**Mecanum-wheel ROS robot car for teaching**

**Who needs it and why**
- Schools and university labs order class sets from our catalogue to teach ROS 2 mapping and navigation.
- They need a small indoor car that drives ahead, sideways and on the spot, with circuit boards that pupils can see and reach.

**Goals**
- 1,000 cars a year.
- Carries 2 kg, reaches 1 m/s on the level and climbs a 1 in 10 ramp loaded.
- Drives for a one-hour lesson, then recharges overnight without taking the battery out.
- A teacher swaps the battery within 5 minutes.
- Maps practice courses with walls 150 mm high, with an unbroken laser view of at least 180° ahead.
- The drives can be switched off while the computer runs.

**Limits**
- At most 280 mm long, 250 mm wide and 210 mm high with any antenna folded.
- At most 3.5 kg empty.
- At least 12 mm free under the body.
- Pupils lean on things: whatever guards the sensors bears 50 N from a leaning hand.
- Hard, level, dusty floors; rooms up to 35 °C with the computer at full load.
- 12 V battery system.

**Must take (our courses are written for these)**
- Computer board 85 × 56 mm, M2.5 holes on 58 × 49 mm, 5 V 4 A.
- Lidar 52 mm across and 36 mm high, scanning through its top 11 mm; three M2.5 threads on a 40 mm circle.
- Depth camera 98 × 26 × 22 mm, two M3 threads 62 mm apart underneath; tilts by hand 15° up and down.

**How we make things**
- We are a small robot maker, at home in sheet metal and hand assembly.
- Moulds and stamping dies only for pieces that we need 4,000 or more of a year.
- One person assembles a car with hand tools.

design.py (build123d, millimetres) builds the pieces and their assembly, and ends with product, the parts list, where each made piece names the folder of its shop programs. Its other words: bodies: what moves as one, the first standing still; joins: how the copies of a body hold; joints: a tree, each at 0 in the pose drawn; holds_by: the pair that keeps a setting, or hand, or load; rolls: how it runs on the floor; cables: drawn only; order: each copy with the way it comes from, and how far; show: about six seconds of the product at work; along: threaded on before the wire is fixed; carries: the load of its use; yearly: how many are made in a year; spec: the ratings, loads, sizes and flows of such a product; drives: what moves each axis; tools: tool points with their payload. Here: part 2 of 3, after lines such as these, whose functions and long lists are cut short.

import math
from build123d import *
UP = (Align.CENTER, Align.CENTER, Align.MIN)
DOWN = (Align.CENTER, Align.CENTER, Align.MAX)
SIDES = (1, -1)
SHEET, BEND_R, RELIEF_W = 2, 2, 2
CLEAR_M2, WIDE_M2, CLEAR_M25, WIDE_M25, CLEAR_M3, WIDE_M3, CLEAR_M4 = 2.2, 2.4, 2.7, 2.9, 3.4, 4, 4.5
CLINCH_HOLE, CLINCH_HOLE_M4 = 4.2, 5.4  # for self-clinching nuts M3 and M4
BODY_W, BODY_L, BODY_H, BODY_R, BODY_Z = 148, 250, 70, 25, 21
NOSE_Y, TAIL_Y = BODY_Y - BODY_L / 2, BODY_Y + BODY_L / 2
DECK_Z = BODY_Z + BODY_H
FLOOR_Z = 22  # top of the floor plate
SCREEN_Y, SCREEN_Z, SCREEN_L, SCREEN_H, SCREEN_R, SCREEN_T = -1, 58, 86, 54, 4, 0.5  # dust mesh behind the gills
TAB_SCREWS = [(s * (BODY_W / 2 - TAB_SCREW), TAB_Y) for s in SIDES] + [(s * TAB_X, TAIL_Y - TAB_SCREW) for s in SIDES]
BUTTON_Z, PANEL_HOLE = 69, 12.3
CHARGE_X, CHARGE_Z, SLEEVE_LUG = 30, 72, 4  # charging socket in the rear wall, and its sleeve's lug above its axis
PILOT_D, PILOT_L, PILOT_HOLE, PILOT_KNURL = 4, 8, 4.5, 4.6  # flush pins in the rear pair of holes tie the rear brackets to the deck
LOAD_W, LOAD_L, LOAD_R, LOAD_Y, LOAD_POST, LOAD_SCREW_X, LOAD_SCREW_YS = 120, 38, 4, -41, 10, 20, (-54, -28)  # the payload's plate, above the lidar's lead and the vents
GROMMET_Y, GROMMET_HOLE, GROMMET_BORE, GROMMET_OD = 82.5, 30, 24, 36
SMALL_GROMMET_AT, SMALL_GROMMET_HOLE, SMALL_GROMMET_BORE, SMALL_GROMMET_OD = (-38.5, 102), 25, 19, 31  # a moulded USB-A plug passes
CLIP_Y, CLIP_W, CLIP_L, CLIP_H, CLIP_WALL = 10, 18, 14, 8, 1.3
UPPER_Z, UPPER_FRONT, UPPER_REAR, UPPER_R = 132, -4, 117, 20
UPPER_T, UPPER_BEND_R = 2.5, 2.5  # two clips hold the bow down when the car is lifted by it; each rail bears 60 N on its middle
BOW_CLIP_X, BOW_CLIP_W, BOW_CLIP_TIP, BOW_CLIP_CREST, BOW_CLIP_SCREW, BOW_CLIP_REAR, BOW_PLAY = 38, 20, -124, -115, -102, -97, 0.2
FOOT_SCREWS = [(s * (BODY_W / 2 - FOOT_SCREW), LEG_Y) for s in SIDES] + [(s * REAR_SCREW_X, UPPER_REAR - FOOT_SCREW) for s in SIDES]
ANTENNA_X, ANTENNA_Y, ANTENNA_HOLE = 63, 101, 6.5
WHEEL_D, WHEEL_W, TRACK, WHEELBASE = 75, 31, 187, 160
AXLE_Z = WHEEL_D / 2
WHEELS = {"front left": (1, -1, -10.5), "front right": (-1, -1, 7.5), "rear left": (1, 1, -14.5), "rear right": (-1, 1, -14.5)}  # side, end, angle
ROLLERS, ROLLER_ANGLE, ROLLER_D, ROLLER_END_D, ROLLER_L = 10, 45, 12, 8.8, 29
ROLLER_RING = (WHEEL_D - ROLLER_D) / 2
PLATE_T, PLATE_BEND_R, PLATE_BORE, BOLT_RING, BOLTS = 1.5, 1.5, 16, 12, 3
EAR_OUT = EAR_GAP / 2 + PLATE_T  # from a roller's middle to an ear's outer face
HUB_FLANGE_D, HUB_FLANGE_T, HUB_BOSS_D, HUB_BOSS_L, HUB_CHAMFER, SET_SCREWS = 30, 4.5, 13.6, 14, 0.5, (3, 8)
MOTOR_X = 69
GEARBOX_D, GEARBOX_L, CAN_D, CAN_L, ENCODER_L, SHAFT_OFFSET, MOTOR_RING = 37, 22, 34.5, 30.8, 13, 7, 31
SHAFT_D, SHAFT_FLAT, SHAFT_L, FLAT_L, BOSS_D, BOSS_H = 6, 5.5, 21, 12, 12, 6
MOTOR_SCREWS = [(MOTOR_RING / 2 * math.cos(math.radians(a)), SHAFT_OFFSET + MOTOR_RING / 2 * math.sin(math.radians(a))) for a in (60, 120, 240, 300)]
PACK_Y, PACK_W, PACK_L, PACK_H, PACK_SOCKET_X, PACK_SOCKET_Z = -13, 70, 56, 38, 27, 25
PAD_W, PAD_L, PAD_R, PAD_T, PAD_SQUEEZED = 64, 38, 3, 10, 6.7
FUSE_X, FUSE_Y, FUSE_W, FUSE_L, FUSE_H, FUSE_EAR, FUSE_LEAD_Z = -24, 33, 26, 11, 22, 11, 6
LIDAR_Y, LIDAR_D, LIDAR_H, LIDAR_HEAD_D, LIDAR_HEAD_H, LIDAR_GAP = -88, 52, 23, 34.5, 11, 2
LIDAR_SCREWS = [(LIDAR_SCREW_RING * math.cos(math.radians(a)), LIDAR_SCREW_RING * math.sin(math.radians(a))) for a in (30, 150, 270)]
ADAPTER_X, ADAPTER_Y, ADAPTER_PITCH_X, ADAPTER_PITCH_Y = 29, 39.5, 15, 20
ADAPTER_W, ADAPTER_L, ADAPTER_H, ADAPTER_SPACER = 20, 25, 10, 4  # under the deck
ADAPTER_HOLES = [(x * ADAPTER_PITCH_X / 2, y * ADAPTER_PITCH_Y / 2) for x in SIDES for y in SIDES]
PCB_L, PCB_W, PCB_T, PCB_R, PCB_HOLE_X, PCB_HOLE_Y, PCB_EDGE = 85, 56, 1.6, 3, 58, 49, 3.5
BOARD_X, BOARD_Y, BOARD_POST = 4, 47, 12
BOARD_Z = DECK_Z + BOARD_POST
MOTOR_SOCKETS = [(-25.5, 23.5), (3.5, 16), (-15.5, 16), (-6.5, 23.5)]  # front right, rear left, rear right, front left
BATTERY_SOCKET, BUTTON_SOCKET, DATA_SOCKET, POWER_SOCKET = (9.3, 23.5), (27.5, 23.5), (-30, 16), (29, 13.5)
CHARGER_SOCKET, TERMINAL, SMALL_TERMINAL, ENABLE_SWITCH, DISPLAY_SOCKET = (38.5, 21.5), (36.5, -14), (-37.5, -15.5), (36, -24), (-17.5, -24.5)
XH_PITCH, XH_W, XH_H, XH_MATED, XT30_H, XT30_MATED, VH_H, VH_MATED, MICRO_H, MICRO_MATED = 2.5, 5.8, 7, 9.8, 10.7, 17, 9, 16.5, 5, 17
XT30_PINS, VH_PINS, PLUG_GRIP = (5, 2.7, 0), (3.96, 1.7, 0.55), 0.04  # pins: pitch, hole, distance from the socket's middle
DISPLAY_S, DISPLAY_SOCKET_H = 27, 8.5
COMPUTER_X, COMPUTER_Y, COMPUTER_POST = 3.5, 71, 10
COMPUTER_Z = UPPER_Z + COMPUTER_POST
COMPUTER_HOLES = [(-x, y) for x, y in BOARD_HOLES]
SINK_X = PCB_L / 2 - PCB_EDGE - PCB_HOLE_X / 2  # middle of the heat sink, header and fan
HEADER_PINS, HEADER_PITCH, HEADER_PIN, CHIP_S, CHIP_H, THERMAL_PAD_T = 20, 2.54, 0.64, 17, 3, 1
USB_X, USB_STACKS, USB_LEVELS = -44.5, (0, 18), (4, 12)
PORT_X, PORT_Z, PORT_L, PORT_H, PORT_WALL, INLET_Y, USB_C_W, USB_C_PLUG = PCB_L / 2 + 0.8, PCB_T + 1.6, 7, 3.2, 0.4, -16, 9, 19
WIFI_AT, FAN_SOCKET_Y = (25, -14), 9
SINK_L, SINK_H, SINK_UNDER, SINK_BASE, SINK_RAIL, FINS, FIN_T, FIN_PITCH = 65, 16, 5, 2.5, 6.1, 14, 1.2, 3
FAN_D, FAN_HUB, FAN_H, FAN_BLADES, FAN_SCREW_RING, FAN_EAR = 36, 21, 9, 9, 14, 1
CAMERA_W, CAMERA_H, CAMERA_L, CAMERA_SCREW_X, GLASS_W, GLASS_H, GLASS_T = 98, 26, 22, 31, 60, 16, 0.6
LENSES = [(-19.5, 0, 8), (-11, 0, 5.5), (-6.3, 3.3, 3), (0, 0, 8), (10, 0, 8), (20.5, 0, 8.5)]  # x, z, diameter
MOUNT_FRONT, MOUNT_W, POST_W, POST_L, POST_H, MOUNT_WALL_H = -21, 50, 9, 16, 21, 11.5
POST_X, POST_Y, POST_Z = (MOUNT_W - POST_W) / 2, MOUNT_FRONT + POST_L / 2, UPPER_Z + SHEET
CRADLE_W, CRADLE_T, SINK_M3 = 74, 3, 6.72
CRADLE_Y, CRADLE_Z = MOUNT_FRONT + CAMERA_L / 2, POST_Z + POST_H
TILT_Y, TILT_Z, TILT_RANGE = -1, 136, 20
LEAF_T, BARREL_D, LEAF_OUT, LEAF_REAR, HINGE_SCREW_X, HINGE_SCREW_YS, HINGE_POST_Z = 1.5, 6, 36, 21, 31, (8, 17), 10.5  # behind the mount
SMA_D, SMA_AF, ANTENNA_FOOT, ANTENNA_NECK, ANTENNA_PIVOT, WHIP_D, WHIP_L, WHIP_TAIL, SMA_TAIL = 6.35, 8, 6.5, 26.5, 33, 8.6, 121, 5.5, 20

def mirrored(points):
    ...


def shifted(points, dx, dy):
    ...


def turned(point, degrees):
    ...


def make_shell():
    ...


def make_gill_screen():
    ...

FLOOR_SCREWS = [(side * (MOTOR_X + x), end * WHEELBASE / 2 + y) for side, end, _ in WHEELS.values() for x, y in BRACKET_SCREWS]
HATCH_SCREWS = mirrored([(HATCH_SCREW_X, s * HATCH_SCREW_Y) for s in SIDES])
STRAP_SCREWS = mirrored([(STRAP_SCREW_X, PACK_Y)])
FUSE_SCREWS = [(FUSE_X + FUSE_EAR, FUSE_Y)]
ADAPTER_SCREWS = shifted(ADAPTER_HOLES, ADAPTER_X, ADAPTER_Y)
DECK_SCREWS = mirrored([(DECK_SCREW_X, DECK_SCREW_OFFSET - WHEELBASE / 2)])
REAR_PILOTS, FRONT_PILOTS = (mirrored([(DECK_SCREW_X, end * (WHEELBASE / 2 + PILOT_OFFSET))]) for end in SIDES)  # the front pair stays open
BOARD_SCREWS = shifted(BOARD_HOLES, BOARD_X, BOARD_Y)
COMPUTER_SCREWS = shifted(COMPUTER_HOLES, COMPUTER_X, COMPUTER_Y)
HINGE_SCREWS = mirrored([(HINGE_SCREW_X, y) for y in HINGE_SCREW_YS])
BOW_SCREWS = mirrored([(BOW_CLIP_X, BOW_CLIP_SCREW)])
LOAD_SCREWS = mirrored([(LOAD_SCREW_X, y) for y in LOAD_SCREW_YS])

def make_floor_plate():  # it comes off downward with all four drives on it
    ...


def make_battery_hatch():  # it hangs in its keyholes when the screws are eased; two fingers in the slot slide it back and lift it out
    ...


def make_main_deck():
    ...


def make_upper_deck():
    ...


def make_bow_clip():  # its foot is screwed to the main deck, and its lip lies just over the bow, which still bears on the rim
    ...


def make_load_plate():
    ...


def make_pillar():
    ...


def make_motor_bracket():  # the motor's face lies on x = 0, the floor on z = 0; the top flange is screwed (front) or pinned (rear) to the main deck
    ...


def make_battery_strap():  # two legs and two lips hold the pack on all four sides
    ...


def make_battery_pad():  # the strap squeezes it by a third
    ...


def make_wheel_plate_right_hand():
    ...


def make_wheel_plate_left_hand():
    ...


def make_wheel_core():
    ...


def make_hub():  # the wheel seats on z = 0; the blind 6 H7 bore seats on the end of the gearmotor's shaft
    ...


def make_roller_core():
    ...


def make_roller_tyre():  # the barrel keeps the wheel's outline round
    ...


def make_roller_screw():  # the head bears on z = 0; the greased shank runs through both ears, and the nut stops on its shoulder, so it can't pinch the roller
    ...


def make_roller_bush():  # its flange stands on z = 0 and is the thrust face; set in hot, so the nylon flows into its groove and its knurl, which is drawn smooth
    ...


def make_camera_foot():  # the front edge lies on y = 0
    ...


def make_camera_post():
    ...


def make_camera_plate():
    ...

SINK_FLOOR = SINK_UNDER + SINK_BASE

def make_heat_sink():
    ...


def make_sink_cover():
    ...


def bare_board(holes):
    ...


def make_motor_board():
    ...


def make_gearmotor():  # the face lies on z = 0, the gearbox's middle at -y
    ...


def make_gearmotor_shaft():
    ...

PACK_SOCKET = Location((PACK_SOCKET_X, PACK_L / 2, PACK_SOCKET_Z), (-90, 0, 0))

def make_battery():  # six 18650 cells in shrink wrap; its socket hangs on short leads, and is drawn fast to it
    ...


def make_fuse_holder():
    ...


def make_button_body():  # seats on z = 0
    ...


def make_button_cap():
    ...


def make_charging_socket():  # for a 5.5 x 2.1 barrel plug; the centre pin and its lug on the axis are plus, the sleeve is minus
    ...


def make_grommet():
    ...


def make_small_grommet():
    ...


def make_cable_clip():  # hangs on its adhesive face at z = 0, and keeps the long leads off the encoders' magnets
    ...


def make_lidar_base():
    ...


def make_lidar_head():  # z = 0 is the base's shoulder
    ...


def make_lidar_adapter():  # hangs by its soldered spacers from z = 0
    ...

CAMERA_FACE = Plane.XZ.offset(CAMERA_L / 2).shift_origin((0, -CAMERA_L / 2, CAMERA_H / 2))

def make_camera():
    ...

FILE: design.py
def make_camera_glass():
    with BuildPart() as glass:
        with BuildSketch(CAMERA_FACE.offset(-GLASS_T)):
            SlotOverall(GLASS_W, GLASS_H)
            for x, z, diameter in LENSES:
                with Locations((x, z)):
                    Circle(diameter / 2, mode=Mode.SUBTRACT)
        extrude(amount=-GLASS_T)
    return glass.part


def make_camera_lenses():
    with BuildPart() as lenses:
        for x, z, diameter in LENSES:
            with Locations(CAMERA_FACE.offset(-2 * GLASS_T)):
                with Locations((x, z)):
                    Cylinder(diameter / 2, GLASS_T, align=UP)
                    Cone(diameter / 4, diameter / 8, 1.5 * GLASS_T, align=UP)
    return lenses.part


def hinge_leaf(side):  # friction hinge: the leaf on the deck, with its pin on the x axis; the stops in its barrel are not drawn
    inner, low = MOUNT_W / 2 - POST_W, UPPER_Z - TILT_Z
    with BuildPart() as leaf:
        with BuildSketch(Plane.XY.offset(low)):
            Polygon(*[(side * x, y) for x, y in ((MOUNT_W / 2 + 0.2, -2), (LEAF_OUT, -2), (LEAF_OUT, LEAF_REAR - TILT_Y), (inner, LEAF_REAR - TILT_Y),
                                                (inner, BARREL_D), (MOUNT_W / 2 + 0.2, BARREL_D))][::side], align=None)
            with Locations(*[(side * HINGE_SCREW_X, y - TILT_Y) for y in HINGE_SCREW_YS]):
                Circle(CLEAR_M3 / 2, mode=Mode.SUBTRACT)
        extrude(amount=LEAF_T)
        with BuildSketch(Plane.YZ.offset(side * LEAF_OUT)):
            Circle(BARREL_D / 2)
        extrude(amount=side * (MOUNT_W / 2 + 0.2 - LEAF_OUT))
        with BuildSketch(Plane.YZ.offset(side * LEAF_OUT)):
            Circle(1.5)
        extrude(amount=side * (inner - LEAF_OUT))
    return leaf.part


def make_hinge_leaf_left():
    return hinge_leaf(1)


def make_hinge_leaf_right():
    return hinge_leaf(-1)


def make_hinge_wing():  # friction hinge: the wing on the camera post
    back, screw = MOUNT_FRONT + POST_L - TILT_Y, POST_Z + HINGE_POST_Z - TILT_Z
    with BuildPart() as wing:
        with BuildSketch(Plane.YZ):
            Circle(BARREL_D / 2)
            with Locations((back, 0)):
                Rectangle(LEAF_T, screw + 4, align=Align.MIN)
            Circle(1.5, mode=Mode.SUBTRACT)
        extrude(amount=POST_W / 2, both=True)
        with Locations((0, back, screw)):
            Cylinder(CLEAR_M3 / 2, 2 * LEAF_T, rotation=(90, 0, 0), mode=Mode.SUBTRACT)
    return wing.part


def make_antenna_socket():  # z = 0 is the deck's top
    with BuildPart() as socket:
        with BuildSketch(Plane.XY.offset(-UPPER_T)):
            RegularPolygon(SMA_AF / 2, 6, major_radius=False)
        extrude(amount=-1.5)
        with Locations((0, 0, -UPPER_T)):
            Cylinder(SMA_D / 2, UPPER_T + ANTENNA_FOOT + 4.5, align=UP)
    return socket.part


def make_antenna_tail():  # shrink sleeve over the crimp
    with BuildPart() as tail:
        with Locations((0, 0, -UPPER_T - 1.5)):
            Cone(1, 1.5, SMA_TAIL - UPPER_T - 1.5, align=DOWN)
    return tail.part


def make_antenna_base():
    with BuildPart() as base:
        with Locations((0, 0, ANTENNA_FOOT)):
            Cylinder(4.7, 8, align=UP)
            Cylinder(WHIP_D / 2, ANTENNA_NECK - ANTENNA_FOOT, align=UP)
            fillet(base.edges().filter_by(GeomType.CIRCLE).group_by(Axis.Z)[-1], 1)
            Cylinder(SMA_D / 2, 4.5, align=UP, mode=Mode.SUBTRACT)
        with BuildSketch(Plane.XZ):
            SlotCenterPoint((0, (ANTENNA_NECK + ANTENNA_PIVOT) / 2), (0, ANTENNA_PIVOT), 6)
        extrude(amount=2, both=True)
        with Locations((0, 0, ANTENNA_PIVOT)):
            Cylinder(1.25, WHIP_D - 0.6, rotation=(90, 0, 0))
    return base.part


def make_antenna_whip():  # the pivot is the y axis
    with BuildPart() as whip:
        with BuildSketch():
            Polygon((WHIP_TAIL, 0), (WHIP_TAIL, WHIP_D / 2), (-0.4 * WHIP_L, WHIP_D / 2), (-0.65 * WHIP_L, WHIP_D / 2 - 0.6),
                    (-0.8 * WHIP_L, WHIP_D / 2), (WHIP_TAIL - WHIP_L, WHIP_D / 2), (WHIP_TAIL - WHIP_L, 0), align=None)
        revolve(axis=Axis.X)
        fillet(whip.faces().filter_by(Axis.X).edges(), 2)
        with Locations((-3.3, 0, 0)):
            Box(2 * WHIP_TAIL, 4, WHIP_D, align=(Align.MIN, Align.CENTER, Align.CENTER), mode=Mode.SUBTRACT)
        Cylinder(1.25, WHIP_D, rotation=(90, 0, 0), mode=Mode.SUBTRACT)
    return whip.part


# ---------------------------------------------------------------- bought: computer

def make_computer():
    with BuildPart() as computer:
        add(bare_board(COMPUTER_HOLES))
        with Locations((SINK_X, 0, PCB_T)):
            Box(CHIP_S, CHIP_S, CHIP_H, align=UP)
        with Locations((PCB_L / 2 - 5.5, 17.5, PCB_T)):
            Box(11, 6, 4.6, align=UP)  # audio socket
        with Locations((PCB_L / 2, 17.5, PCB_T + 2.3)):
            Cylinder(1.75, 12, rotation=(0, 90, 0), mode=Mode.SUBTRACT)
        with Locations((SINK_X - SINK_L / 2 - 4.5, FAN_SOCKET_Y, PCB_T)):
            Box(3, 3, 2.5, align=UP)  # fan socket
        with Locations(WIFI_AT):
            Box(16, 14, 2.5, align=DOWN)  # radio card with its U.FL socket
    return computer.part


def make_computer_header():
    with BuildPart() as header:
        with Locations((SINK_X, -PCB_HOLE_Y / 2, PCB_T)):
            Box(HEADER_PINS * HEADER_PITCH, 2 * HEADER_PITCH, 3, align=UP)
        add(make_computer_pins(), mode=Mode.SUBTRACT)
    return header.part


def make_computer_pins():
    with BuildPart() as pins:
        with Locations((SINK_X, -PCB_HOLE_Y / 2, PCB_T)):
            with GridLocations(HEADER_PITCH, HEADER_PITCH, HEADER_PINS, 2):
                Box(HEADER_PIN, HEADER_PIN, 9, align=UP)
    return pins.part


def make_computer_sockets():
    start = (Align.MIN, Align.CENTER, Align.MIN)
    with BuildPart() as sockets:
        with Locations((USB_X, -18, PCB_T)):
            Box(21, 16, 13.5, align=start)  # RJ45
            with Locations((0, 0, 2.5)):
                Box(14, 11.7, 8.5, align=start, mode=Mode.SUBTRACT)
        with Locations(*[(USB_X, y, PCB_T) for y in USB_STACKS]):
            Box(17.5, 14.5, 16, align=start)  # two USB-A each
            with Locations(*[(0, 0, z - 2.25) for z in USB_LEVELS]):
                Box(9, 12, 4.5, align=start, mode=Mode.SUBTRACT)
        with BuildSketch(Plane.YZ.offset(PORT_X)):
            for y, width in ((INLET_Y, USB_C_W), (-1.5, 11.5), (9.5, USB_C_W)):  # USB-C for 5 V, mini HDMI, USB-C
                with Locations((y, PORT_Z)):
                    RectangleRounded(width, PORT_H, 3 * PORT_WALL)
                    RectangleRounded(width - 2 * PORT_WALL, PORT_H - 2 * PORT_WALL, 2 * PORT_WALL, mode=Mode.SUBTRACT)
        extrude(amount=-PORT_L)
    return sockets.part


def make_thermal_pad():  # the heat sink squeezes it by a fifth
    with BuildPart() as pad:
        Box(CHIP_S, CHIP_S, THERMAL_PAD_T, align=UP)
    return pad.part


def make_fan_base():
    with BuildPart() as base:
        with BuildSketch():
            Circle(FAN_HUB / 2)
            with PolarLocations(FAN_SCREW_RING - 3, 3):
                SlotCenterToCenter(6, 5)
            with PolarLocations(FAN_SCREW_RING, 3):
                Circle(CLEAR_M2 / 2, mode=Mode.SUBTRACT)
        extrude(amount=FAN_EAR)
        Cylinder(3, FAN_H - 2, align=UP)  # stator and bearing
    return base.part


def make_fan_rotor():
    with BuildPart() as blade:
        with Locations(((FAN_HUB + FAN_D) / 4 - 0.5, 0, FAN_H - 3)):
            Box((FAN_D - FAN_HUB) / 2 + 0.6, 0.8, 6, rotation=(30, 0, 0))
    with BuildPart() as rotor:
        with Locations((0, 0, FAN_H)):
            Cylinder(FAN_HUB / 2, FAN_H - 2 * FAN_EAR, align=DOWN)
        with PolarLocations(0, FAN_BLADES, 180 / FAN_BLADES):
            add(blade.part)
        Cylinder(3.05, FAN_H - 1.9, align=UP, mode=Mode.SUBTRACT)
    return rotor.part


# ---------------------------------------------------------------- bought: sockets and plugs

def socket(length, width, height, wall):
    """A shrouded socket on z = 0, with a keyway in its front wall."""
    with BuildPart() as part:
        Box(length, width, height, align=UP)
        with Locations((0, 0, height)):
            Box(length - 2 * wall, width - 2 * wall, height - 2, align=DOWN, mode=Mode.SUBTRACT)
            with Locations((0, -width / 2, 0)):
                Box(1.5, 2 * wall, height / 2, align=DOWN, mode=Mode.SUBTRACT)
    return part.part


def plug(length, width, height, wall, mated):
    """The plug in that socket, with its key."""
    with BuildPart() as part:
        with Locations((0, 0, 2)):
            Box(length - 2 * wall + PLUG_GRIP, width - 2 * wall + PLUG_GRIP, mated - 2, align=UP)
        with Locations((0, 0, height)):
            Box(length, width, mated - height, align=UP)
            with Locations((0, -width / 2, 0)):
                Box(1.3, 2 * wall, height / 2 - 0.2, align=(Align.CENTER, Align.MIN, Align.MAX))
    return part.part


def xh(pins):
    return (pins + 1) * XH_PITCH, XH_W, XH_H, 0.8


XT30, VH, MICRO_USB = (10.2, 5.2, XT30_H, 0.6), (7.9, 8.5, VH_H, 0.8), (7.5, 2.6, MICRO_H, 0.3)


def make_motor_socket():
    return socket(*xh(6))


def make_motor_plug():
    return plug(*xh(6), XH_MATED)


def make_button_socket():
    return socket(*xh(2))


def make_button_plug():
    return plug(*xh(2), XH_MATED)


def make_charger_socket():  # three ways, so the button's plug doesn't fit it
    return socket(*xh(3))


def make_charging_plug():
    return plug(*xh(3), XH_MATED)


def make_battery_socket():
    return socket(*XT30)


def make_battery_plug():
    return plug(*XT30, XT30_MATED)


def make_power_socket():
    return socket(*VH)


def make_power_plug():
    return plug(*VH, VH_MATED)


def make_data_socket():
    return socket(*MICRO_USB)


def make_data_plug():
    with BuildPart() as part:
        add(plug(*MICRO_USB, MICRO_MATED))
        with Locations((0, 0, MICRO_H + 1)):
            Box(10, 6, MICRO_MATED - MICRO_H - 1, align=UP)
    return part.part


def make_computer_plug():  # USB-C, for the 5 V lead; the socket's mouth is at x = 0
    with BuildPart() as part:
        with BuildSketch(Plane.YZ):
            RectangleRounded(USB_C_W - 2 * PORT_WALL + PLUG_GRIP, PORT_H - 2 * PORT_WALL + PLUG_GRIP, 2 * PORT_WALL)
        extrude(amount=6.2, both=True)
        with BuildSketch(Plane.YZ.offset(PORT_WALL)):
            RectangleRounded(12, 6.4, 2.5)
        extrude(amount=USB_C_PLUG - PORT_WALL)
    return part.part


def make_usb_plug():  # USB-A; the socket's mouth is at x = 0
    with BuildPart() as part:
        with Locations((-9, 0, 0)):
            Box(16, 15, 7.4)
        fillet(part.edges().filter_by(Axis.X), 2)
        with Locations((4, 0, 0)):
            Box(10, 12 + PLUG_GRIP, 4.5 + PLUG_GRIP)
    return part.part


def terminal_block(pitch, depth, height):  # two poles along y; the wires enter from +x
    with BuildPart() as block:
        Box(depth, 2 * pitch, height, align=UP)
        chamfer(block.edges().filter_by(Axis.Y).group_by(Axis.Z)[-1], height / 4, depth / 8)
        with GridLocations(0, pitch, 1, 2):
            with Locations((0, 0, height)):
                Cylinder(0.35 * pitch, 1.5, align=DOWN, mode=Mode.SUBTRACT)
            with Locations((depth / 2, 0, 0.35 * height)):
                Box(depth, 0.6 * pitch, 0.35 * height, mode=Mode.SUBTRACT)
    return block.part


def make_terminal_block():
    return terminal_block(5.08, 9.8, 11)


def make_small_terminal_block():
    return terminal_block(3.5, 7.6, 8)


def make_enable_switch():
    with BuildPart() as switch:
        Box(9.8, 4.7, 5.5, align=UP)
        with Locations((1, 0, 0)):
            Box(1.6, 1.6, 7, align=UP)
    return switch.part


def make_display_socket():
    with BuildPart() as strip:
        Box(7 * HEADER_PITCH, HEADER_PITCH, DISPLAY_SOCKET_H, align=UP)
        with Locations((0, 0, DISPLAY_SOCKET_H)):
            with GridLocations(HEADER_PITCH, 0, 7, 1):
                Box(HEADER_PIN - PLUG_GRIP, HEADER_PIN - PLUG_GRIP, 6, align=DOWN, mode=Mode.SUBTRACT)
    return strip.part


def make_display():  # its seven pins stand on the x axis
    with BuildPart() as display:
        with Locations((0, DISPLAY_S / 2 - 2, DISPLAY_SOCKET_H)):
            Box(DISPLAY_S, DISPLAY_S, 1.2, align=UP)
            Box(DISPLAY_S - 1, DISPLAY_S - 8, 2.8, align=UP)  # glass
        with Locations((0, 0, DISPLAY_SOCKET_H - 5.5)):
            with GridLocations(HEADER_PITCH, 0, 7, 1):
                Box(HEADER_PIN, HEADER_PIN, 8, align=UP)
    return display.part


# ---------------------------------------------------------------- bought: fasteners

def screw(d, length, head, height, key, crown):
    """The head bears on z = 0."""
    with BuildPart() as part:
        Cylinder(head / 2, height, align=UP)
        if crown:
            chamfer(part.edges().sort_by(Axis.Z)[-1], crown)
        Cylinder(d / 2, length, align=DOWN)
        with BuildSketch(Plane.XY.offset(height)):
            RegularPolygon(key / 2, 6, major_radius=False)
        extrude(amount=-0.6 * height, mode=Mode.SUBTRACT)
    return part.part


def button_screw(d, length):  # ISO 7380
    head, height, key = {2.5: (4.7, 1.4, 1.5), 3: (5.7, 1.65, 2), 4: (7.6, 2.2, 2.5)}[d]
    return screw(d, length, head, height, key, 0.75 * height)


def cap_screw(d, length):  # ISO 4762
    head, key = {2: (3.8, 1.5), 2.5: (4.5, 2)}[d]
    return screw(d, length, head, d, key, 0.1 * d)


def pan_screw(d, length):  # ISO 7045
    return screw(d, length, 2 * d, 0.8 * d, 0.7 * d, 0.4 * d)


def make_countersunk_screw():  # ISO 10642 M3 x 8
    with BuildPart() as part:
        Cone(1.5, SINK_M3 / 2, SINK_M3 / 2 - 1.5, align=DOWN)
        Cylinder(1.5, 8, align=DOWN)
        with BuildSketch():
            RegularPolygon(1, 6, major_radius=False)
        extrude(amount=-1.2, mode=Mode.SUBTRACT)
    return part.part


def make_set_screw():  # ISO 4026 M3 x 4
    with BuildPart() as part:
        Cylinder(1.5, 4, align=DOWN)
        chamfer(part.edges().sort_by(Axis.Z)[0], 0.35)
        with BuildSketch():
            RegularPolygon(0.75, 6, major_radius=False)
        extrude(amount=-1.5, mode=Mode.SUBTRACT)
    return part.part


def nut(d, flats, height, collar=0):
    with BuildPart() as part:
        with BuildSketch():
            RegularPolygon(flats / 2, 6, major_radius=False)
        extrude(amount=height)
        if collar:
            Cylinder(0.47 * flats, height + collar, align=UP)
        Hole(d / 2)
    return part.part


def clinch_nut(d, hole, body, height):  # its knurled collar and undercut shank lock in the sheet; they are drawn plain
    with BuildPart() as part:
        Cylinder(body / 2, height, align=UP)
        Cylinder(hole / 2, 0.9, align=DOWN)
        Hole(d / 2)
    return part.part


def make_pilot_pin():  # its knurled head is pressed flush at z = 0 and the deck flows into its undercut; both are drawn plain
    with BuildPart() as pin:
        Cylinder(PILOT_D / 2, PILOT_L, align=DOWN)
        chamfer(pin.edges().sort_by(Axis.Z)[0], 1)
        Cylinder(PILOT_KNURL / 2, SHEET - 0.2, align=DOWN)
    return pin.part


def make_board_post():
    return nut(2.5, 5, BOARD_POST)


def make_computer_post():  # its stud points up, into the heat sink
    with BuildPart() as post:
        with BuildSketch():
            RegularPolygon(2.5, 6, major_radius=False)
        extrude(amount=COMPUTER_POST)
        Cylinder(2.5 / 2, COMPUTER_POST + 6, align=UP)
        Cylinder(2.5 / 2, 5, align=UP, mode=Mode.SUBTRACT)
    return post.part


# ---------------------------------------------------------------- places

def over(points, z):
    return [Location((x, y, z)) for x, y in points]


def under(points, z):
    return [Location((x, y, z), (180, 0, 0)) for x, y in points]


def on_board(point, angle=0):
    return Location((BOARD_X + point[0], BOARD_Y + point[1], BOARD_Z + PCB_T), (0, 0, angle))


# A wheel's z points outward. Front left and rear right are right-handed, so the top rollers point at the middle.
WHEEL_AT = [Plane((side * TRACK / 2, end * WHEELBASE / 2, AXLE_Z), (0, *turned((1, 0), angle)), (side, 0, 0)).location for side, end, angle in WHEELS.values()]
HANDS = [-side * end for side, end, _ in WHEELS.values()]
MOTOR_AT = [Plane((side * MOTOR_X, end * WHEELBASE / 2, AXLE_Z), (0, -side, 0), (side, 0, 0)).location for side, end, _ in WHEELS.values()]
BRACKET_AT = [Location((side * MOTOR_X, end * WHEELBASE / 2, FLOOR_Z), (0, 0, 90 - 90 * side)) for side, end, _ in WHEELS.values()]
ROLLER_AT = [wheel * Rot(0, 0, k * 360 / ROLLERS) * Pos(ROLLER_RING, 0, 0) * Rot(-hand * ROLLER_ANGLE, 0, 0) for wheel, hand in zip(WHEEL_AT, HANDS) for k in range(ROLLERS)]
PLATE_AT = [Pos(0, 0, -WHEEL_W / 2), Rot(180, 0, 0) * Pos(0, 0, -WHEEL_W / 2)]
BOLT_AT = [Rot(0, 0, k * 360 / BOLTS) * Pos(BOLT_RING, 0, WHEEL_W / 2) for k in range(BOLTS)]
SET_SCREW_AT = [Location((0, SHAFT_FLAT - SHAFT_D / 2 + 4, z - WHEEL_W / 2), (-90, 0, 0)) for z in SET_SCREWS]
SCREEN_AT = [Plane((s * (BODY_W / 2 - SHEET), SCREEN_Y, SCREEN_Z), (0, 1, 0), (-s, 0, 0)).location for s in SIDES]
BUTTON_AT = Location((0, NOSE_Y, BUTTON_Z), (90, 0, 0))
CHARGE_AT = Location((CHARGE_X, TAIL_Y, CHARGE_Z), (-90, 0, 0))
BEHIND_PANEL = Location((0, 0, -SHEET), (180, 0, 0))
COMPUTER_AT = Pos(COMPUTER_X, COMPUTER_Y, COMPUTER_Z)
SINK_AT = COMPUTER_AT * Pos(SINK_X, 0, PCB_T)
FAN_AT = SINK_AT * Pos(0, 0, SINK_FLOOR)
USB_AT = [COMPUTER_AT * Pos(USB_X, USB_STACKS[stack], PCB_T + USB_LEVELS[level]) for stack, level in ((0, 0), (1, 0), (0, 1))]  # motor board, lidar, camera
CAMERA_AT = Pos(0, CRADLE_Y, CRADLE_Z + CRADLE_T)
ANTENNA_AT = Pos(ANTENNA_X, ANTENNA_Y, UPPER_Z)
UNDER_HATCH, UNDER_FLOOR, UNDER_DECK, UNDER_UPPER = FLOOR_Z - 2 * SHEET, FLOOR_Z - SHEET, DECK_Z - SHEET, UPPER_Z - UPPER_T
PACK_AT = Pos(0, PACK_Y, UNDER_FLOOR + PAD_SQUEEZED)
FUSE_AT = Plane((FUSE_X, FUSE_Y, UNDER_DECK), (0, 1, 0), (0, 0, -1)).location
INLET_AT = COMPUTER_AT * Pos(PORT_X, INLET_Y, PORT_Z)

if __name__ == "__main__":
    bracket, motor, shaft, hub, core = make_motor_bracket(), make_gearmotor(), make_gearmotor_shaft(), make_hub(), make_wheel_core()
    right_hand, left_hand, pillar, post = make_wheel_plate_right_hand(), make_wheel_plate_left_hand(), make_pillar(), make_camera_post()
    tyre, roller_core, bush, pilot_pin, adapter_screw = make_roller_tyre(), make_roller_core(), make_roller_bush(), make_pilot_pin(), pan_screw(2, 5)
    roller_screw, roller_nut, wheel_bolt, set_screw, fan_screw = make_roller_screw(), nut(2, 4, 1.6, 0.6), cap_screw(2.5, 35), make_set_screw(), pan_screw(2, 3)
    m25x6, m3x5, m3x6, m3x8, m3x10, m3x12, m4x8 = (button_screw(*size) for size in ((2.5, 6), (3, 5), (3, 6), (3, 8), (3, 10), (3, 12), (4, 8)))
    lock_nut, panel_nut, countersunk = nut(3, 5.5, 2.4, 1.6), nut(12, 14, 3), make_countersunk_screw()
    clinch_m3, clinch_m4, fuse_holder = clinch_nut(3, CLINCH_HOLE, 6.3, 1.5), clinch_nut(4, CLINCH_HOLE_M4, 7.9, 2), make_fuse_holder()
    board_post, computer_post, wing, usb_plug = make_board_post(), make_computer_post(), make_hinge_wing(), make_usb_plug()
    bow_clip, load_post = make_bow_clip(), nut(3, 5.5, LOAD_POST)
    motor_socket, motor_plug, screen = make_motor_socket(), make_motor_plug(), make_gill_screen()
    assembly = Compound(children=[
        Pos(0, 0, UNDER_FLOOR) * make_floor_plate(),  # Floor plate-1
        Pos(0, 0, 0) * make_shell(),  # Shell-1
        *[at * screen for at in SCREEN_AT],  # Gill screen
        Pos(0, 0, UNDER_DECK) * make_main_deck(),  # Main deck-1
        Pos(0, 0, 0) * make_upper_deck(),  # Upper deck-1
        *[at * pillar for at in over(FOOT_SCREWS, FLOOR_Z)],  # Pillar
        *[at * m3x10 for at in under(FOOT_SCREWS, UNDER_FLOOR)],  # Pillar screw
        *[at * m3x12 for at in over(FOOT_SCREWS, DECK_Z + UPPER_T)],  # Leg screw
        *[at * m4x8 for at in over(DECK_SCREWS, DECK_Z)],  # Deck screw
        *[at * clinch_m4 for at in under(DECK_SCREWS, UNDER_DECK - SHEET)],  # Deck nut
        *[at * pilot_pin for at in over(REAR_PILOTS, DECK_Z)],  # Pilot pin
        *[Pos(s * BOW_CLIP_X, 0, 0) * bow_clip for s in SIDES],  # Bow clip
        *[at * m3x6 for at in over(BOW_SCREWS, DECK_Z + SHEET)],  # Bow screw
        Pos(0, LOAD_Y, DECK_Z + LOAD_POST) * make_load_plate(),  # Load plate-1
        *[at * load_post for at in over(LOAD_SCREWS, DECK_Z)],  # Load post
        *[at * m3x5 for at in under(LOAD_SCREWS, UNDER_DECK)],  # Load post screw
        *[at * countersunk for at in over(LOAD_SCREWS, DECK_Z + LOAD_POST + SHEET)],  # Load plate screw
        *[at * clinch_m3 for at in over(FLOOR_SCREWS + TAB_SCREWS, FLOOR_Z + SHEET) + over(HATCH_SCREWS + STRAP_SCREWS, FLOOR_Z) + under(BOW_SCREWS, UNDER_DECK)],  # Clinch nut
        *[at * m3x6 for at in under(TAB_SCREWS, UNDER_FLOOR)],  # Floor screw
        *[at * bracket for at in BRACKET_AT],  # Motor bracket
        *[at * m3x6 for at in under(FLOOR_SCREWS, UNDER_FLOOR)],  # Bracket screw
        *[at * motor for at in MOTOR_AT],  # Gearmotor
        *[at * Pos(x, -y, SHEET) * m3x5 for at in MOTOR_AT for x, y in MOTOR_SCREWS],  # Motor screw
        *[at * Pos(0, 0, MOTOR_X - TRACK / 2) * shaft for at in WHEEL_AT],  # Gearmotor shaft
        *[at * Pos(0, 0, -WHEEL_W / 2) * hub for at in WHEEL_AT],  # Hub
        *[at * place * set_screw for at in WHEEL_AT for place in SET_SCREW_AT],  # Set screw
        *[at * core for at in WHEEL_AT],  # Wheel core
        *[at * place * right_hand for at, hand in zip(WHEEL_AT, HANDS) if hand > 0 for place in PLATE_AT],  # Wheel plate right hand
        *[at * place * left_hand for at, hand in zip(WHEEL_AT, HANDS) if hand < 0 for place in PLATE_AT],  # Wheel plate left hand
        *[at * place * wheel_bolt for at in WHEEL_AT for place in BOLT_AT],  # Wheel bolt
        *[at * tyre for at in ROLLER_AT],  # Roller tyre
        *[at * roller_core for at in ROLLER_AT],  # Roller core
        *[at * Rot(flip, 0, 0) * Pos(0, 0, ROLLER_L / 2) * bush for at in ROLLER_AT for flip in (0, 180)],  # Roller bush
        *[at * Pos(0, 0, EAR_OUT) * roller_screw for at in ROLLER_AT],  # Roller screw
        *[at * Rot(180, 0, 0) * Pos(0, 0, EAR_OUT) * roller_nut for at in ROLLER_AT],  # Roller nut
        Pos(0, 0, UNDER_HATCH) * make_battery_hatch(),  # Battery hatch-1
        *[at * m3x6 for at in under(HATCH_SCREWS, UNDER_HATCH)],  # Hatch screw
        Pos(0, PACK_Y, UNDER_FLOOR) * make_battery_pad(),  # Battery pad-1
        PACK_AT * make_battery(),  # Battery-1
        PACK_AT * PACK_SOCKET * make_battery_plug(),  # Load plug-1
        Pos(0, PACK_Y, UNDER_FLOOR) * make_battery_strap(),  # Battery strap-1
        *[at * m3x10 for at in under(STRAP_SCREWS, UNDER_HATCH)],  # Strap screw
        FUSE_AT * fuse_holder,  # Main fuse-1
        *[at * m3x10 for at in over(FUSE_SCREWS, DECK_Z)],  # Fuse screw
        *[at * lock_nut for at in under(FUSE_SCREWS, UNDER_DECK - SHEET) + under(HINGE_SCREWS, UNDER_UPPER)],  # Lock nut
        BUTTON_AT * make_button_body(),  # Power button-1
        BUTTON_AT * make_button_cap(),  # Power button cap-1
        BUTTON_AT * BEHIND_PANEL * panel_nut,  # Button nut-1
        CHARGE_AT * make_charging_socket(),  # Charging socket-1
        CHARGE_AT * BEHIND_PANEL * panel_nut,  # Socket nut-1
        Pos(0, GROMMET_Y, DECK_Z) * make_grommet(),  # Grommet-1
        Pos(*SMALL_GROMMET_AT, DECK_Z) * make_small_grommet(),  # Small grommet-1
        Pos(0, CLIP_Y, UNDER_DECK) * make_cable_clip(),  # Cable clip-1
        Pos(0, LIDAR_Y, DECK_Z) * make_lidar_base(),  # Lidar base-1
        Pos(0, LIDAR_Y, DECK_Z + LIDAR_H) * make_lidar_head(),  # Lidar head-1
        *[at * m25x6 for at in under(shifted(LIDAR_SCREWS, 0, LIDAR_Y), UNDER_DECK)],  # Lidar screw
        Pos(ADAPTER_X, ADAPTER_Y, UNDER_DECK) * make_lidar_adapter(),  # Lidar adapter-1
        *[at * adapter_screw for at in over(ADAPTER_SCREWS, DECK_Z)],  # Adapter screw
        *[at * board_post for at in over(BOARD_SCREWS, DECK_Z)],  # Board post
        *[at * m25x6 for at in under(BOARD_SCREWS, UNDER_DECK) + over(BOARD_SCREWS, BOARD_Z + PCB_T) + under(COMPUTER_SCREWS, UNDER_UPPER)],  # Post screw
        Pos(BOARD_X, BOARD_Y, BOARD_Z) * make_motor_board(),  # Motor board-1
        *[on_board(at) * motor_socket for at in MOTOR_SOCKETS],  # Motor socket
        *[on_board(at) * motor_plug for at in MOTOR_SOCKETS],  # Motor plug

        on_board(BATTERY_SOCKET) * make_battery_socket(),  # Battery socket-1
        on_board(BATTERY_SOCKET) * make_battery_plug(),  # Battery plug-1
        on_board(BUTTON_SOCKET) * make_button_socket(),  # Button socket-1
        on_board(BUTTON_SOCKET) * make_button_plug(),  # Button plug-1
        on_board(POWER_SOCKET) * make_power_socket(),  # Power socket-1
        on_board(POWER_SOCKET) * make_power_plug(),  # Power plug-1
        on_board(DATA_SOCKET) * make_data_socket(),  # Data socket-1
        on_board(DATA_SOCKET) * make_data_plug(),  # Data plug-1
        on_board(CHARGER_SOCKET, 90) * make_charger_socket(),  # Charger socket-1
        on_board(CHARGER_SOCKET, 90) * make_charging_plug(),  # Charging plug-1
        on_board(TERMINAL) * make_terminal_block(),  # Terminal block-1
        on_board(SMALL_TERMINAL, 180) * make_small_terminal_block(),  # Small terminal block-1
        on_board(ENABLE_SWITCH) * make_enable_switch(),  # Enable switch-1
        on_board(DISPLAY_SOCKET) * make_display_socket(),  # Display socket-1
        on_board(DISPLAY_SOCKET) * make_display(),  # Display-1
        *[at * computer_post for at in over(COMPUTER_SCREWS, UPPER_Z)],  # Computer post
        COMPUTER_AT * make_computer(),  # Computer-1
        COMPUTER_AT * make_computer_header(),  # Computer header-1
        COMPUTER_AT * make_computer_pins(),  # Computer pins-1
        COMPUTER_AT * make_computer_sockets(),  # Computer sockets-1
        INLET_AT * make_computer_plug(),  # Computer plug-1
        *[at * usb_plug for at in USB_AT],  # USB plug
        SINK_AT * Pos(0, 0, CHIP_H) * make_thermal_pad(),  # Thermal pad-1
        SINK_AT * make_heat_sink(),  # Heat sink-1
        SINK_AT * Pos(0, 0, SINK_H) * make_sink_cover(),  # Sink cover-1
        FAN_AT * make_fan_base(),  # Fan base-1
        FAN_AT * make_fan_rotor(),  # Fan rotor-1
        *[FAN_AT * Rot(0, 0, 120 * k) * Pos(FAN_SCREW_RING, 0, FAN_EAR) * fan_screw for k in range(3)],  # Fan screw
        Pos(0, TILT_Y, TILT_Z) * make_hinge_leaf_left(),  # Hinge leaf left-1
        Pos(0, TILT_Y, TILT_Z) * make_hinge_leaf_right(),  # Hinge leaf right-1
        *[Pos(s * POST_X, TILT_Y, TILT_Z) * wing for s in SIDES],  # Hinge wing
        *[at * m3x10 for at in over(HINGE_SCREWS, UPPER_Z + LEAF_T)],  # Hinge screw
        Pos(0, MOUNT_FRONT, UPPER_Z) * make_camera_foot(),  # Camera foot-1
        *[Pos(s * POST_X, POST_Y, POST_Z) * post for s in SIDES],  # Camera post
        *[at * m3x6 for at in under(mirrored([(POST_X, POST_Y)]), UPPER_Z)],  # Foot screw
        *[Location((s * POST_X, MOUNT_FRONT + POST_L + LEAF_T, POST_Z + HINGE_POST_Z), (-90, 0, 0)) * m3x5 for s in SIDES],  # Wing screw
        Pos(0, CRADLE_Y, CRADLE_Z) * make_camera_plate(),  # Camera plate-1
        *[at * countersunk for at in over(mirrored([(POST_X, POST_Y)]), CRADLE_Z + CRADLE_T)],  # Plate screw
        CAMERA_AT * make_camera(),  # Depth camera-1
        CAMERA_AT * make_camera_glass(),  # Camera glass-1
        CAMERA_AT * make_camera_lenses(),  # Camera lenses-1
        *[at * m3x8 for at in under(mirrored([(CAMERA_SCREW_X, CRADLE_Y)]), CRADLE_Z)],  # Camera screw
        ANTENNA_AT * make_antenna_socket(),  # Antenna socket-1
        ANTENNA_AT * make_antenna_tail(),  # Antenna tail-1
        ANTENNA_AT * nut(SMA_D, SMA_AF, 2.5),  # Antenna nut-1
        ANTENNA_AT * make_antenna_base(),  # Antenna base-1
        ANTENNA_AT * Pos(0, 0, ANTENNA_PIVOT) * make_antenna_whip(),  # Antenna whip-1
    ])


# ---------------------------------------------------------------- product

def copies(name, first, last):
    return [f"{name}-{k}" for k in range(first, last + 1)]


def made(name, material, finish):
    return {name: {"folder": name.lower().replace(" ", "_"), "material": material, "finish": finish}}


def bought(name, sold_as, material, finish, grams, **more):
    return {name: {"bought": sold_as, "material": material, "finish": finish, "grams": grams, **more}}


def thread(male, d, pitch, start, end, places=((0, 0),)):
    return [{"male": male, "d": d, "pitch": pitch, "from": [x, y, start], "to": [x, y, end]} for x, y in places]


def way(place, direction=(0, 0, 1)):
    """A direction of a placed piece, in the product."""
    return list((place * Pos(*direction)).position - place.position)


def put(names, direction, travel=30):
    return {"put": [names] if isinstance(names, str) else names, "from": list(direction), "travel": travel}


def lead(d, finish, corners, start="chassis", radius=None, free=0):
    """A cable along straight runs through the corners, which are rounded at a little over three diameters. Within "free" of its start it bends as it likes."""
    points, radius = [Vector(*c) for c in corners], radius or 3.15 * d
    runs = [(b - a).normalized() for a, b in zip(points, points[1:])]
    through = [(points[0], runs[0])]
    for corner, before, after in zip(points[1:], runs, runs[1:]):
        reach = radius * math.tan(math.radians(before.get_angle(after)) / 2)
        middle = corner + (after - before).normalized() * (math.hypot(radius, reach) - radius)
        through += [(corner - before * reach, before), (middle, (before + after).normalized()), (corner + after * reach, after)]
    through.append((points[-1], runs[-1]))
    through = [step for step, last in zip(through, [None, *through]) if not last or ((step[0] - last[0]).length > 0.3 and (step[0] - points[0]).length > free)]
    return {"d": d, "finish": finish, "through": [[start if k == 0 else "chassis", list(p), list(t)] for k, (p, t) in enumerate(through)]}


def from_plug(socket_at, mated, loop_z, turn, dx=0, dy=0):
    """Corners from a plug on the motor board, up and over a loop, to where the lead turns down."""
    x, y = BOARD_X + socket_at[0] + dx, BOARD_Y + socket_at[1] + dy
    return [(x, y, BOARD_Z + PCB_T + mated), (x, y, loop_z), (*turn, loop_z)]


def through_clip(x):
    return [(x, CLIP_Y + s * CLIP_L, UNDER_DECK - CLIP_H / 2) for s in SIDES]


def to_fuse(end):
    """The last corner and the end of a lead that comes to the fuse holder's end at +y or -y."""
    return [FUSE_AT.position + (0, end * (FUSE_W / 2 + more), -FUSE_LEAD_Z) for more in (9, 0)]


def motor_lead(socket_at, wheel, loop_z, turn, below):
    side, end, _ = WHEELS[wheel]
    x, y, top = side * (MOTOR_X - GEARBOX_L - CAN_L - 6.8), end * WHEELBASE / 2, AXLE_Z + SHAFT_OFFSET + 14
    inside = [*through_clip(side * 2.1 - 3), (x, y, 76)] if end < 0 else [(x, y, 65)]
    return lead(4, "black rubber", from_plug(socket_at, XH_MATED, loop_z, turn) + below + inside + [(x, y, top)])


Z, MINUS_Z = (0, 0, 1), (0, 0, -1)
BLACK_ANODISED, CLEAR_ANODISED = "#292b2d anodised", "#f0f0f0 anodised"
GEARMOTOR = "gear motor 37 mm, 12 V, 30:1, 365 rpm, 0.1 N m, 3 A stalled, Hall encoder"
COMPUTER = "single-board computer LubanCat 4, RK3588S, 85 x 56, 5 V 4 A"
CAMERA = "USB depth camera 98 x 26 x 22, 5 V 0.4 A"
LIDAR = "lidar 52 mm, 360 degrees, 10 Hz, with its own motor, 5 V 0.3 A"
HINGE = "torque hinge 20 x 25, 0.15 N m, 40 degrees between its own stops, for M3"
BUTTON = "panel push button 12 mm, latching, flush, 2 A"
CHARGE = "panel socket for a 5.5 x 2.1 DC plug, M12 x 1, 24 V 3 A"
PIGTAIL = "SMA bulkhead socket with coaxial lead"
ANTENNA = "folding antenna 2.4 and 5 GHz, SMA, with friction hinge"
FAN = "frameless fan 36 x 9, impeller on a brushless motor, 5 V 0.5 W"
SOLDERED = ["Battery socket-1", "Button socket-1", "Power socket-1", "Data socket-1", "Charger socket-1", "Terminal block-1",
            "Small terminal block-1", "Enable switch-1", "Display socket-1", *copies("Motor socket", 1, 4)]
PLUGGED = [(f"{name} plug-1", f"{name} socket-1") for name in ("Battery", "Button", "Power", "Data")] + list(zip(copies("Motor plug", 1, 4), copies("Motor socket", 1, 4)))
PLUGGED.append(("Charging plug-1", "Charger socket-1"))
CLINCHED = {**{f"Motor bracket-{w + 1}": copies("Clinch nut", 4 * w + 1, 4 * w + 4) for w in range(len(WHEELS))},
            "Shell-1": copies("Clinch nut", 17, 20), "Floor plate-1": copies("Clinch nut", 21, 24), "Battery strap-1": copies("Clinch nut", 25, 26),
            "Main deck-1": copies("Clinch nut", 27, 28)}
COMPUTER_PARTS = ["Computer-1", "Computer header-1", "Computer pins-1", "Computer sockets-1"]
CAMERA_PARTS = ["Depth camera-1", "Camera glass-1", "Camera lenses-1"]
LOAD_END, INLET = (PACK_AT * PACK_SOCKET * Pos(0, 0, XT30_MATED)).position, INLET_AT.position + (USB_C_PLUG, 0, 0)
ADAPTER_ENDS = [(ADAPTER_X, ADAPTER_Y + s * ADAPTER_L / 2, UNDER_DECK - ADAPTER_H + 2) for s in SIDES]  # USB, lidar
USB_END = [at.position - (17, 0, 0) for at in USB_AT]

bodies, joints, joins, wheel_steps, mounting_steps = {"chassis": ["Floor plate-1"]}, [], [], [], []
for w, (name, wheel_at, hand) in enumerate(zip(WHEELS, WHEEL_AT, HANDS)):
    wheel, out, first, last = f"{name} wheel", Vector(way(wheel_at)), w * ROLLERS + 1, (w + 1) * ROLLERS
    pair = 2 * HANDS[:w].count(hand)
    plates = copies(f"Wheel plate {'right' if hand > 0 else 'left'} hand", pair + 1, pair + 2)
    set_screws, bolts = copies("Set screw", 2 * w + 1, 2 * w + 2), copies("Wheel bolt", BOLTS * w + 1, BOLTS * (w + 1))
    bodies[wheel] = [f"Gearmotor shaft-{w + 1}", f"Hub-{w + 1}", f"Wheel core-{w + 1}", *plates, *set_screws, *bolts,
                     *copies("Roller screw", first, last), *copies("Roller nut", first, last)]
    joints.append({"name": wheel, "type": "hinge", "on": "chassis", "moves": wheel, "at": list(wheel_at.position), "axis": [1, 0, 0]})
    steps = [{"put": [f"Wheel core-{w + 1}"]}, put(plates[0], -out), put(plates[1], out)]
    for n in range(first, last + 1):
        roller, at = f"roller {n}", ROLLER_AT[n - 1]
        axis, bushes = Vector(way(at)), copies("Roller bush", 2 * n - 1, 2 * n)
        bodies[roller] = [f"Roller tyre-{n}", f"Roller core-{n}", *bushes]
        joints.append({"name": roller, "type": "hinge", "on": wheel, "moves": roller, "at": list(at.position), "axis": list(axis)})
        # The bushes are heat-set, and the tyre is moulded on its core, not pushed over it
        joins += [[f"Roller tyre-{n}", f"Roller core-{n}", "overmould"], *[[bush_name, f"Roller core-{n}", "press"] for bush_name in bushes]]
        wheel_steps.append({"group": roller, "steps": [{"put": [f"Roller core-{n}"]}, put(f"Roller tyre-{n}", axis, 32), put(bushes[0], axis, 6), put(bushes[1], -axis, 6)]})
        steps += [put(f"@{roller}", way(at, (1, 0, 0)), 15), put(f"Roller screw-{n}", axis, 42), put(f"Roller nut-{n}", -axis, 8)]
    wheel_steps.append({"group": wheel, "steps": steps})
    mounting_steps += [put(f"Hub-{w + 1}", out), put(set_screws, way(wheel_at, (0, 1, 0)), 8), put(f"@{wheel}", out), put(bolts, out, 40)]

product = {
    "name": "Mecanum wheel ROS robot car",
    "yearly": 1000,
    "pieces": {
        **made("Shell", "aluminium 5052-H32", "#333335 paint"),
        **made("Gill screen", "fabric", "black fabric"),
        **made("Floor plate", "aluminium 5052-H32", BLACK_ANODISED),
        **made("Main deck", "aluminium 5052-H32", BLACK_ANODISED),
        **made("Upper deck", "aluminium 5052-H32", BLACK_ANODISED),
        **made("Bow clip", "aluminium 5052-H32", BLACK_ANODISED),
        **made("Load plate", "aluminium 5052-H32", BLACK_ANODISED),
        **made("Pillar", "aluminium 6061-T6", BLACK_ANODISED),
        **made("Motor bracket", "steel DC01", "blackened steel"),
        **made("Battery hatch", "aluminium 5052-H32", BLACK_ANODISED),
        **made("Battery strap", "aluminium 5052-H32", BLACK_ANODISED),
        **made("Battery pad", "foam", "black foam"),
        **made("Hub", "aluminium 6061-T6", "aluminium"),
        **made("Wheel core", "PA6-GF30", "#e4e4e0 plastic"),
        **made("Wheel plate right hand", "aluminium 5052-H32", CLEAR_ANODISED),
        **made("Wheel plate left hand", "aluminium 5052-H32", CLEAR_ANODISED),
        **made("Roller tyre", "rubber NR", "black rubber"),
        **made("Roller core", "PA6-GF30", "black plastic"),
        **made("Roller screw", "cold-heading steel C10C", "zinc steel"),
        **made("Camera foot", "aluminium 5052-H32", BLACK_ANODISED),
        **made("Camera post", "aluminium 6061-T6", BLACK_ANODISED),
        **made("Camera plate", "aluminium 5052-H32", BLACK_ANODISED),
        **made("Heat sink", "aluminium 6063-T6", BLACK_ANODISED),
        **made("Sink cover", "aluminium 5052-H32", BLACK_ANODISED),
        **made("Motor board", "FR4", "#15201a plastic"),
        **bought("Gearmotor", GEARMOTOR, "steel", "zinc steel", 180, threads=thread(False, 3, 0.5, 0, -4, [(x, -y) for x, y in MOTOR_SCREWS])),
        **bought("Gearmotor shaft", GEARMOTOR, "steel", "steel", 7),
        **bought("Roller bush", "knurled brass heat-set bush with flange, 2.5 x 4.2 x 3, plain bore", "brass", "brass", 0.25),
        **bought("Pilot pin", "self-clinching pilot pin 4 x 8, knurled flush head", "steel", "blackened steel", 0.8),
        **bought("Battery", "lithium-ion battery pack 3S2P 18650, 11.1 V, 5100 mAh, 15 A, with protection board and thermistor", "lithium cells", "black plastic", 330),
        **bought("Main fuse", "in-line holder with mini blade fuse 10 A, 32 V", "PA6", "black plastic", 9),
        **bought("Load plug", "XT30 plug, 15 A", "PA6", "yellow plastic", 1.2),
        **bought("Charging plug", "JST XH plug, 3 pins, 3 A", "PA6", "white plastic", 0.3),
        **bought("Power button", BUTTON, "aluminium", "#1c1c1e paint", 4, threads=thread(True, 12, 0.75, 0, -12)),
        **bought("Power button cap", BUTTON, "aluminium", "#26282a paint", 0.5),
        **bought("Button nut", "panel nut M12 x 0.75, 14 across flats", "brass", "nickel", 1.1, threads=thread(False, 12, 0.75, 0, 3)),
        **bought("Charging socket", CHARGE, "PA6-GF30", "black plastic", 2.4, threads=thread(True, 12, 1, 0, -14)),
        **bought("Socket nut", "panel nut M12 x 1, 14 across flats", "brass", "nickel", 1.5, threads=thread(False, 12, 1, 0, 3)),
        **bought("Grommet", "rubber grommet for a 30 mm hole, 30 x 24, 2 mm panel", "rubber", "black rubber", 3.2, flexible=True),
        **bought("Small grommet", "rubber grommet for a 25 mm hole, 25 x 19, 2 mm panel", "rubber", "black rubber", 2.7, flexible=True),
        **bought("Cable clip", "self-adhesive nylon cable clip 18 x 14 x 8", "PA6", "black plastic", 1),
        **bought("Lidar base", LIDAR, "PC-ABS", "#232325 plastic", 45, threads=thread(False, 2.5, 0.45, 0, 5, LIDAR_SCREWS)),
        **bought("Lidar head", LIDAR, "PC", "#2a2a2c plastic", 15),
        **bought("Lidar adapter", "USB serial adapter module for the lidar, 5 V, on four M2 spacers", "FR4", "green plastic", 5,
                 threads=thread(False, 2, 0.4, 0, -ADAPTER_SPACER, ADAPTER_HOLES)),
        **bought("Depth camera", CAMERA, "PC-ABS", "#2a2c2d plastic", 90, threads=thread(False, 3, 0.5, 0, 6, mirrored([(CAMERA_SCREW_X, 0)]))),
        **bought("Camera glass", CAMERA, "glass", "#303034 plastic", 1.2),
        **bought("Camera lenses", CAMERA, "glass", "#85858c plastic", 0.4),
        **bought("Hinge leaf left", HINGE, "steel", "blackened steel", 7),
        **bought("Hinge leaf right", HINGE, "steel", "blackened steel", 7),
        **bought("Hinge wing", HINGE, "steel", "blackened steel", 2.5),
        **bought("Computer", COMPUTER, "FR4", "#1d2416 plastic", 32),
        **bought("Computer header", COMPUTER, "PBT-GF30", "#2a4fc0 plastic", 1),
        **bought("Computer pins", COMPUTER, "brass", "gold", 1),
        **bought("Computer sockets", COMPUTER, "steel", "nickel", 16),
        **bought("Thermal pad", "thermal pad 17 x 17 x 1, 6 W/mK", "silicone", "grey rubber", 0.9),
        **bought("Fan base", FAN, "PBT-GF30", "black plastic", 4),
        **bought("Fan rotor", FAN, "PBT-GF30", "#3c3e40 plastic", 4),
        **bought("Antenna socket", PIGTAIL, "brass", "gold", 3, threads=thread(True, SMA_D, 0.706, 0, ANTENNA_FOOT + 4.5)),
        **bought("Antenna tail", PIGTAIL, "PVC", "black plastic", 0.2),
        **bought("Antenna nut", "SMA panel nut 1/4-36", "brass", "gold", 0.5, threads=thread(False, SMA_D, 0.706, 0, 2.5)),
        **bought("Antenna base", ANTENNA, "PC-ABS", "#26282a plastic", 5, threads=thread(False, SMA_D, 0.706, ANTENNA_FOOT, ANTENNA_FOOT + 4.5)),
        **bought("Antenna whip", ANTENNA, "TPE", "#26282a plastic", 8),
        **bought("Motor socket", "JST XH socket, 6 pins, 3 A", "PA6", "white plastic", 0.7),
        **bought("Motor plug", "JST XH plug, 6 pins, 3 A", "PA6", "white plastic", 0.6),
        **bought("Button socket", "JST XH socket, 2 pins, 3 A", "PA6", "white plastic", 0.3),
        **bought("Button plug", "JST XH plug, 2 pins, 3 A", "PA6", "white plastic", 0.2),
        **bought("Charger socket", "JST XH socket, 3 pins, 3 A", "PA6", "white plastic", 0.4),
        **bought("Battery socket", "XT30 socket for a circuit board, 15 A", "PA6", "yellow plastic", 1),
        **bought("Battery plug", "XT30 plug, 15 A", "PA6", "yellow plastic", 1.2),
        **bought("Power socket", "JST VH socket, 2 pins, 10 A", "PA6", "white plastic", 0.7),
        **bought("Power plug", "JST VH plug, 2 pins, 10 A", "PA6", "white plastic", 0.8),
        **bought("Computer plug", "USB plug, USB-C, 5 A, moulded on its cable", "PVC", "black plastic", 2.5),
        **bought("Data socket", "USB socket, micro-B, upright", "steel", "nickel", 0.3),
        **bought("Data plug", "USB plug, micro-B, moulded on its cable", "PVC", "black plastic", 2),
        **bought("USB plug", "USB plug, USB-A, moulded on its cable", "PVC", "black plastic", 4),
        **bought("Terminal block", "terminal block, 2 poles, pcb 5.08 mm, 16 A", "PA6", "#2762b0 plastic", 2.5),
        **bought("Small terminal block", "terminal block, 2 poles, pcb 3.5 mm, 6 A", "PA6", "#2762b0 plastic", 1.2),
        **bought("Enable switch", "DIP slide switch, 1 pole, 24 V 25 mA", "PBT-GF30", "#8a2a24 plastic", 0.4),
        **bought("Display socket", "pin socket 1 x 7, 2.54 mm", "PBT-GF30", "black plastic", 0.6),
        **bought("Display", "OLED display module 0.96 inch, 3.3 V", "FR4", "#1a2428 plastic", 4),
        **bought("Board post", "hexagon standoff M2.5 x 12, female-female, 5 across flats, brass", "brass", "brass", 1.8,
                 threads=thread(False, 2.5, 0.45, 0, BOARD_POST / 2) + thread(False, 2.5, 0.45, BOARD_POST, BOARD_POST / 2)),
        **bought("Load post", "hexagon standoff M3 x 10, female-female, 5.5 across flats, brass", "brass", "brass", 1.6,
                 threads=thread(False, 3, 0.5, 0, LOAD_POST - 6) + thread(False, 3, 0.5, LOAD_POST, LOAD_POST - 6)),
        **bought("Computer post", "black brass standoff M2.5 x 10 with a 6 mm stud", "brass", "#1c1c1e paint", 1.9,
                 threads=thread(False, 2.5, 0.45, 0, 5) + thread(True, 2.5, 0.45, COMPUTER_POST + 0.7, COMPUTER_POST + 6)),
        **{name: {"bought": standard, "finish": "blackened steel"} for name, standard in {
            "Pillar screw": "ISO7380 M3x10", "Leg screw": "ISO7380 M3x12", "Deck screw": "ISO7380 M4x8", "Floor screw": "ISO7380 M3x6",
            "Hatch screw": "ISO7380 M3x6", "Strap screw": "ISO7380 M3x10", "Fuse screw": "ISO7380 M3x10",
            "Bow screw": "ISO7380 M3x6", "Load post screw": "ISO7380 M3x5", "Load plate screw": "ISO10642 M3x8",
            "Bracket screw": "ISO7380 M3x6", "Motor screw": "ISO7380 M3x5", "Lidar screw": "ISO7380 M2.5x6",
            "Foot screw": "ISO7380 M3x6", "Wing screw": "ISO7380 M3x5", "Camera screw": "ISO7380 M3x8", "Plate screw": "ISO10642 M3x8",
            "Fan screw": "ISO7045 M2x3", "Set screw": "ISO4026 M3x4"}.items()},  # the fan's blades run over its screws, so these have low heads
        **{name: {"bought": standard, "finish": "stainless steel"} for name, standard in {
            "Wheel bolt": "ISO4762 M2.5x35", "Adapter screw": "ISO7045 M2x5", "Roller nut": "ISO10511 M2", "Post screw": "ISO7380 M2.5x6",
            "Hinge screw": "ISO7380 M3x10", "Lock nut": "ISO10511 M3", "Clinch nut": "CLINCH M3", "Deck nut": "CLINCH M4"}.items()},
    },
    "bodies": {
        **bodies,
        "lidar head": ["Lidar head-1"], "fan": ["Fan rotor-1"], "antenna": ["Antenna whip-1"], "button": ["Power button cap-1"],
        "camera": [*CAMERA_PARTS, "Camera foot-1", "Camera plate-1", *[c for name in ("Camera post", "Hinge wing", "Foot screw", "Wing screw", "Plate screw", "Camera screw") for c in copies(name, 1, 2)]],
    },
    # Each screw without a lock nut, the set screws too, goes in with threadlocker, which is not listed
    "joins": [
        *joins,
        *[[clinch, sheet, "press"] for sheet, nuts in CLINCHED.items() for clinch in nuts],
        *[[f"Deck nut-{k}", f"Motor bracket-{k}", "press"] for k in (1, 2)], *[[pin, "Main deck-1", "press"] for pin in copies("Pilot pin", 1, 2)],
        ["Battery pad-1", "Battery hatch-1", "glue"], ["Cable clip-1", "Main deck-1", "glue"],  # both are self-adhesive
        *[[name, "Shell-1", "glue"] for name in copies("Gill screen", 1, 2)],
        ["Sink cover-1", "Heat sink-1", "glue"],  # by transfer tape
        ["Thermal pad-1", "Heat sink-1", "glue"],  # it is only tacky, and is held by the squeeze
        *[[part, "Motor board-1", "solder"] for part in SOLDERED],
        ["Computer sockets-1", "Computer-1", "solder"], ["Computer pins-1", "Computer-1", "solder"], ["Computer pins-1", "Computer header-1", "press"],
        # The plugs and the display are no press fits: their contacts' springs hold them, and they pull out by hand
        *[[plug_name, socket_name, "press"] for plug_name, socket_name in PLUGGED],
        *[[plug_name, "Computer sockets-1", "press"] for plug_name in copies("USB plug", 1, 3)],
        ["Computer plug-1", "Computer sockets-1", "press"], ["Display-1", "Display socket-1", "press"], ["Load plug-1", "Battery-1", "press"],
    ],
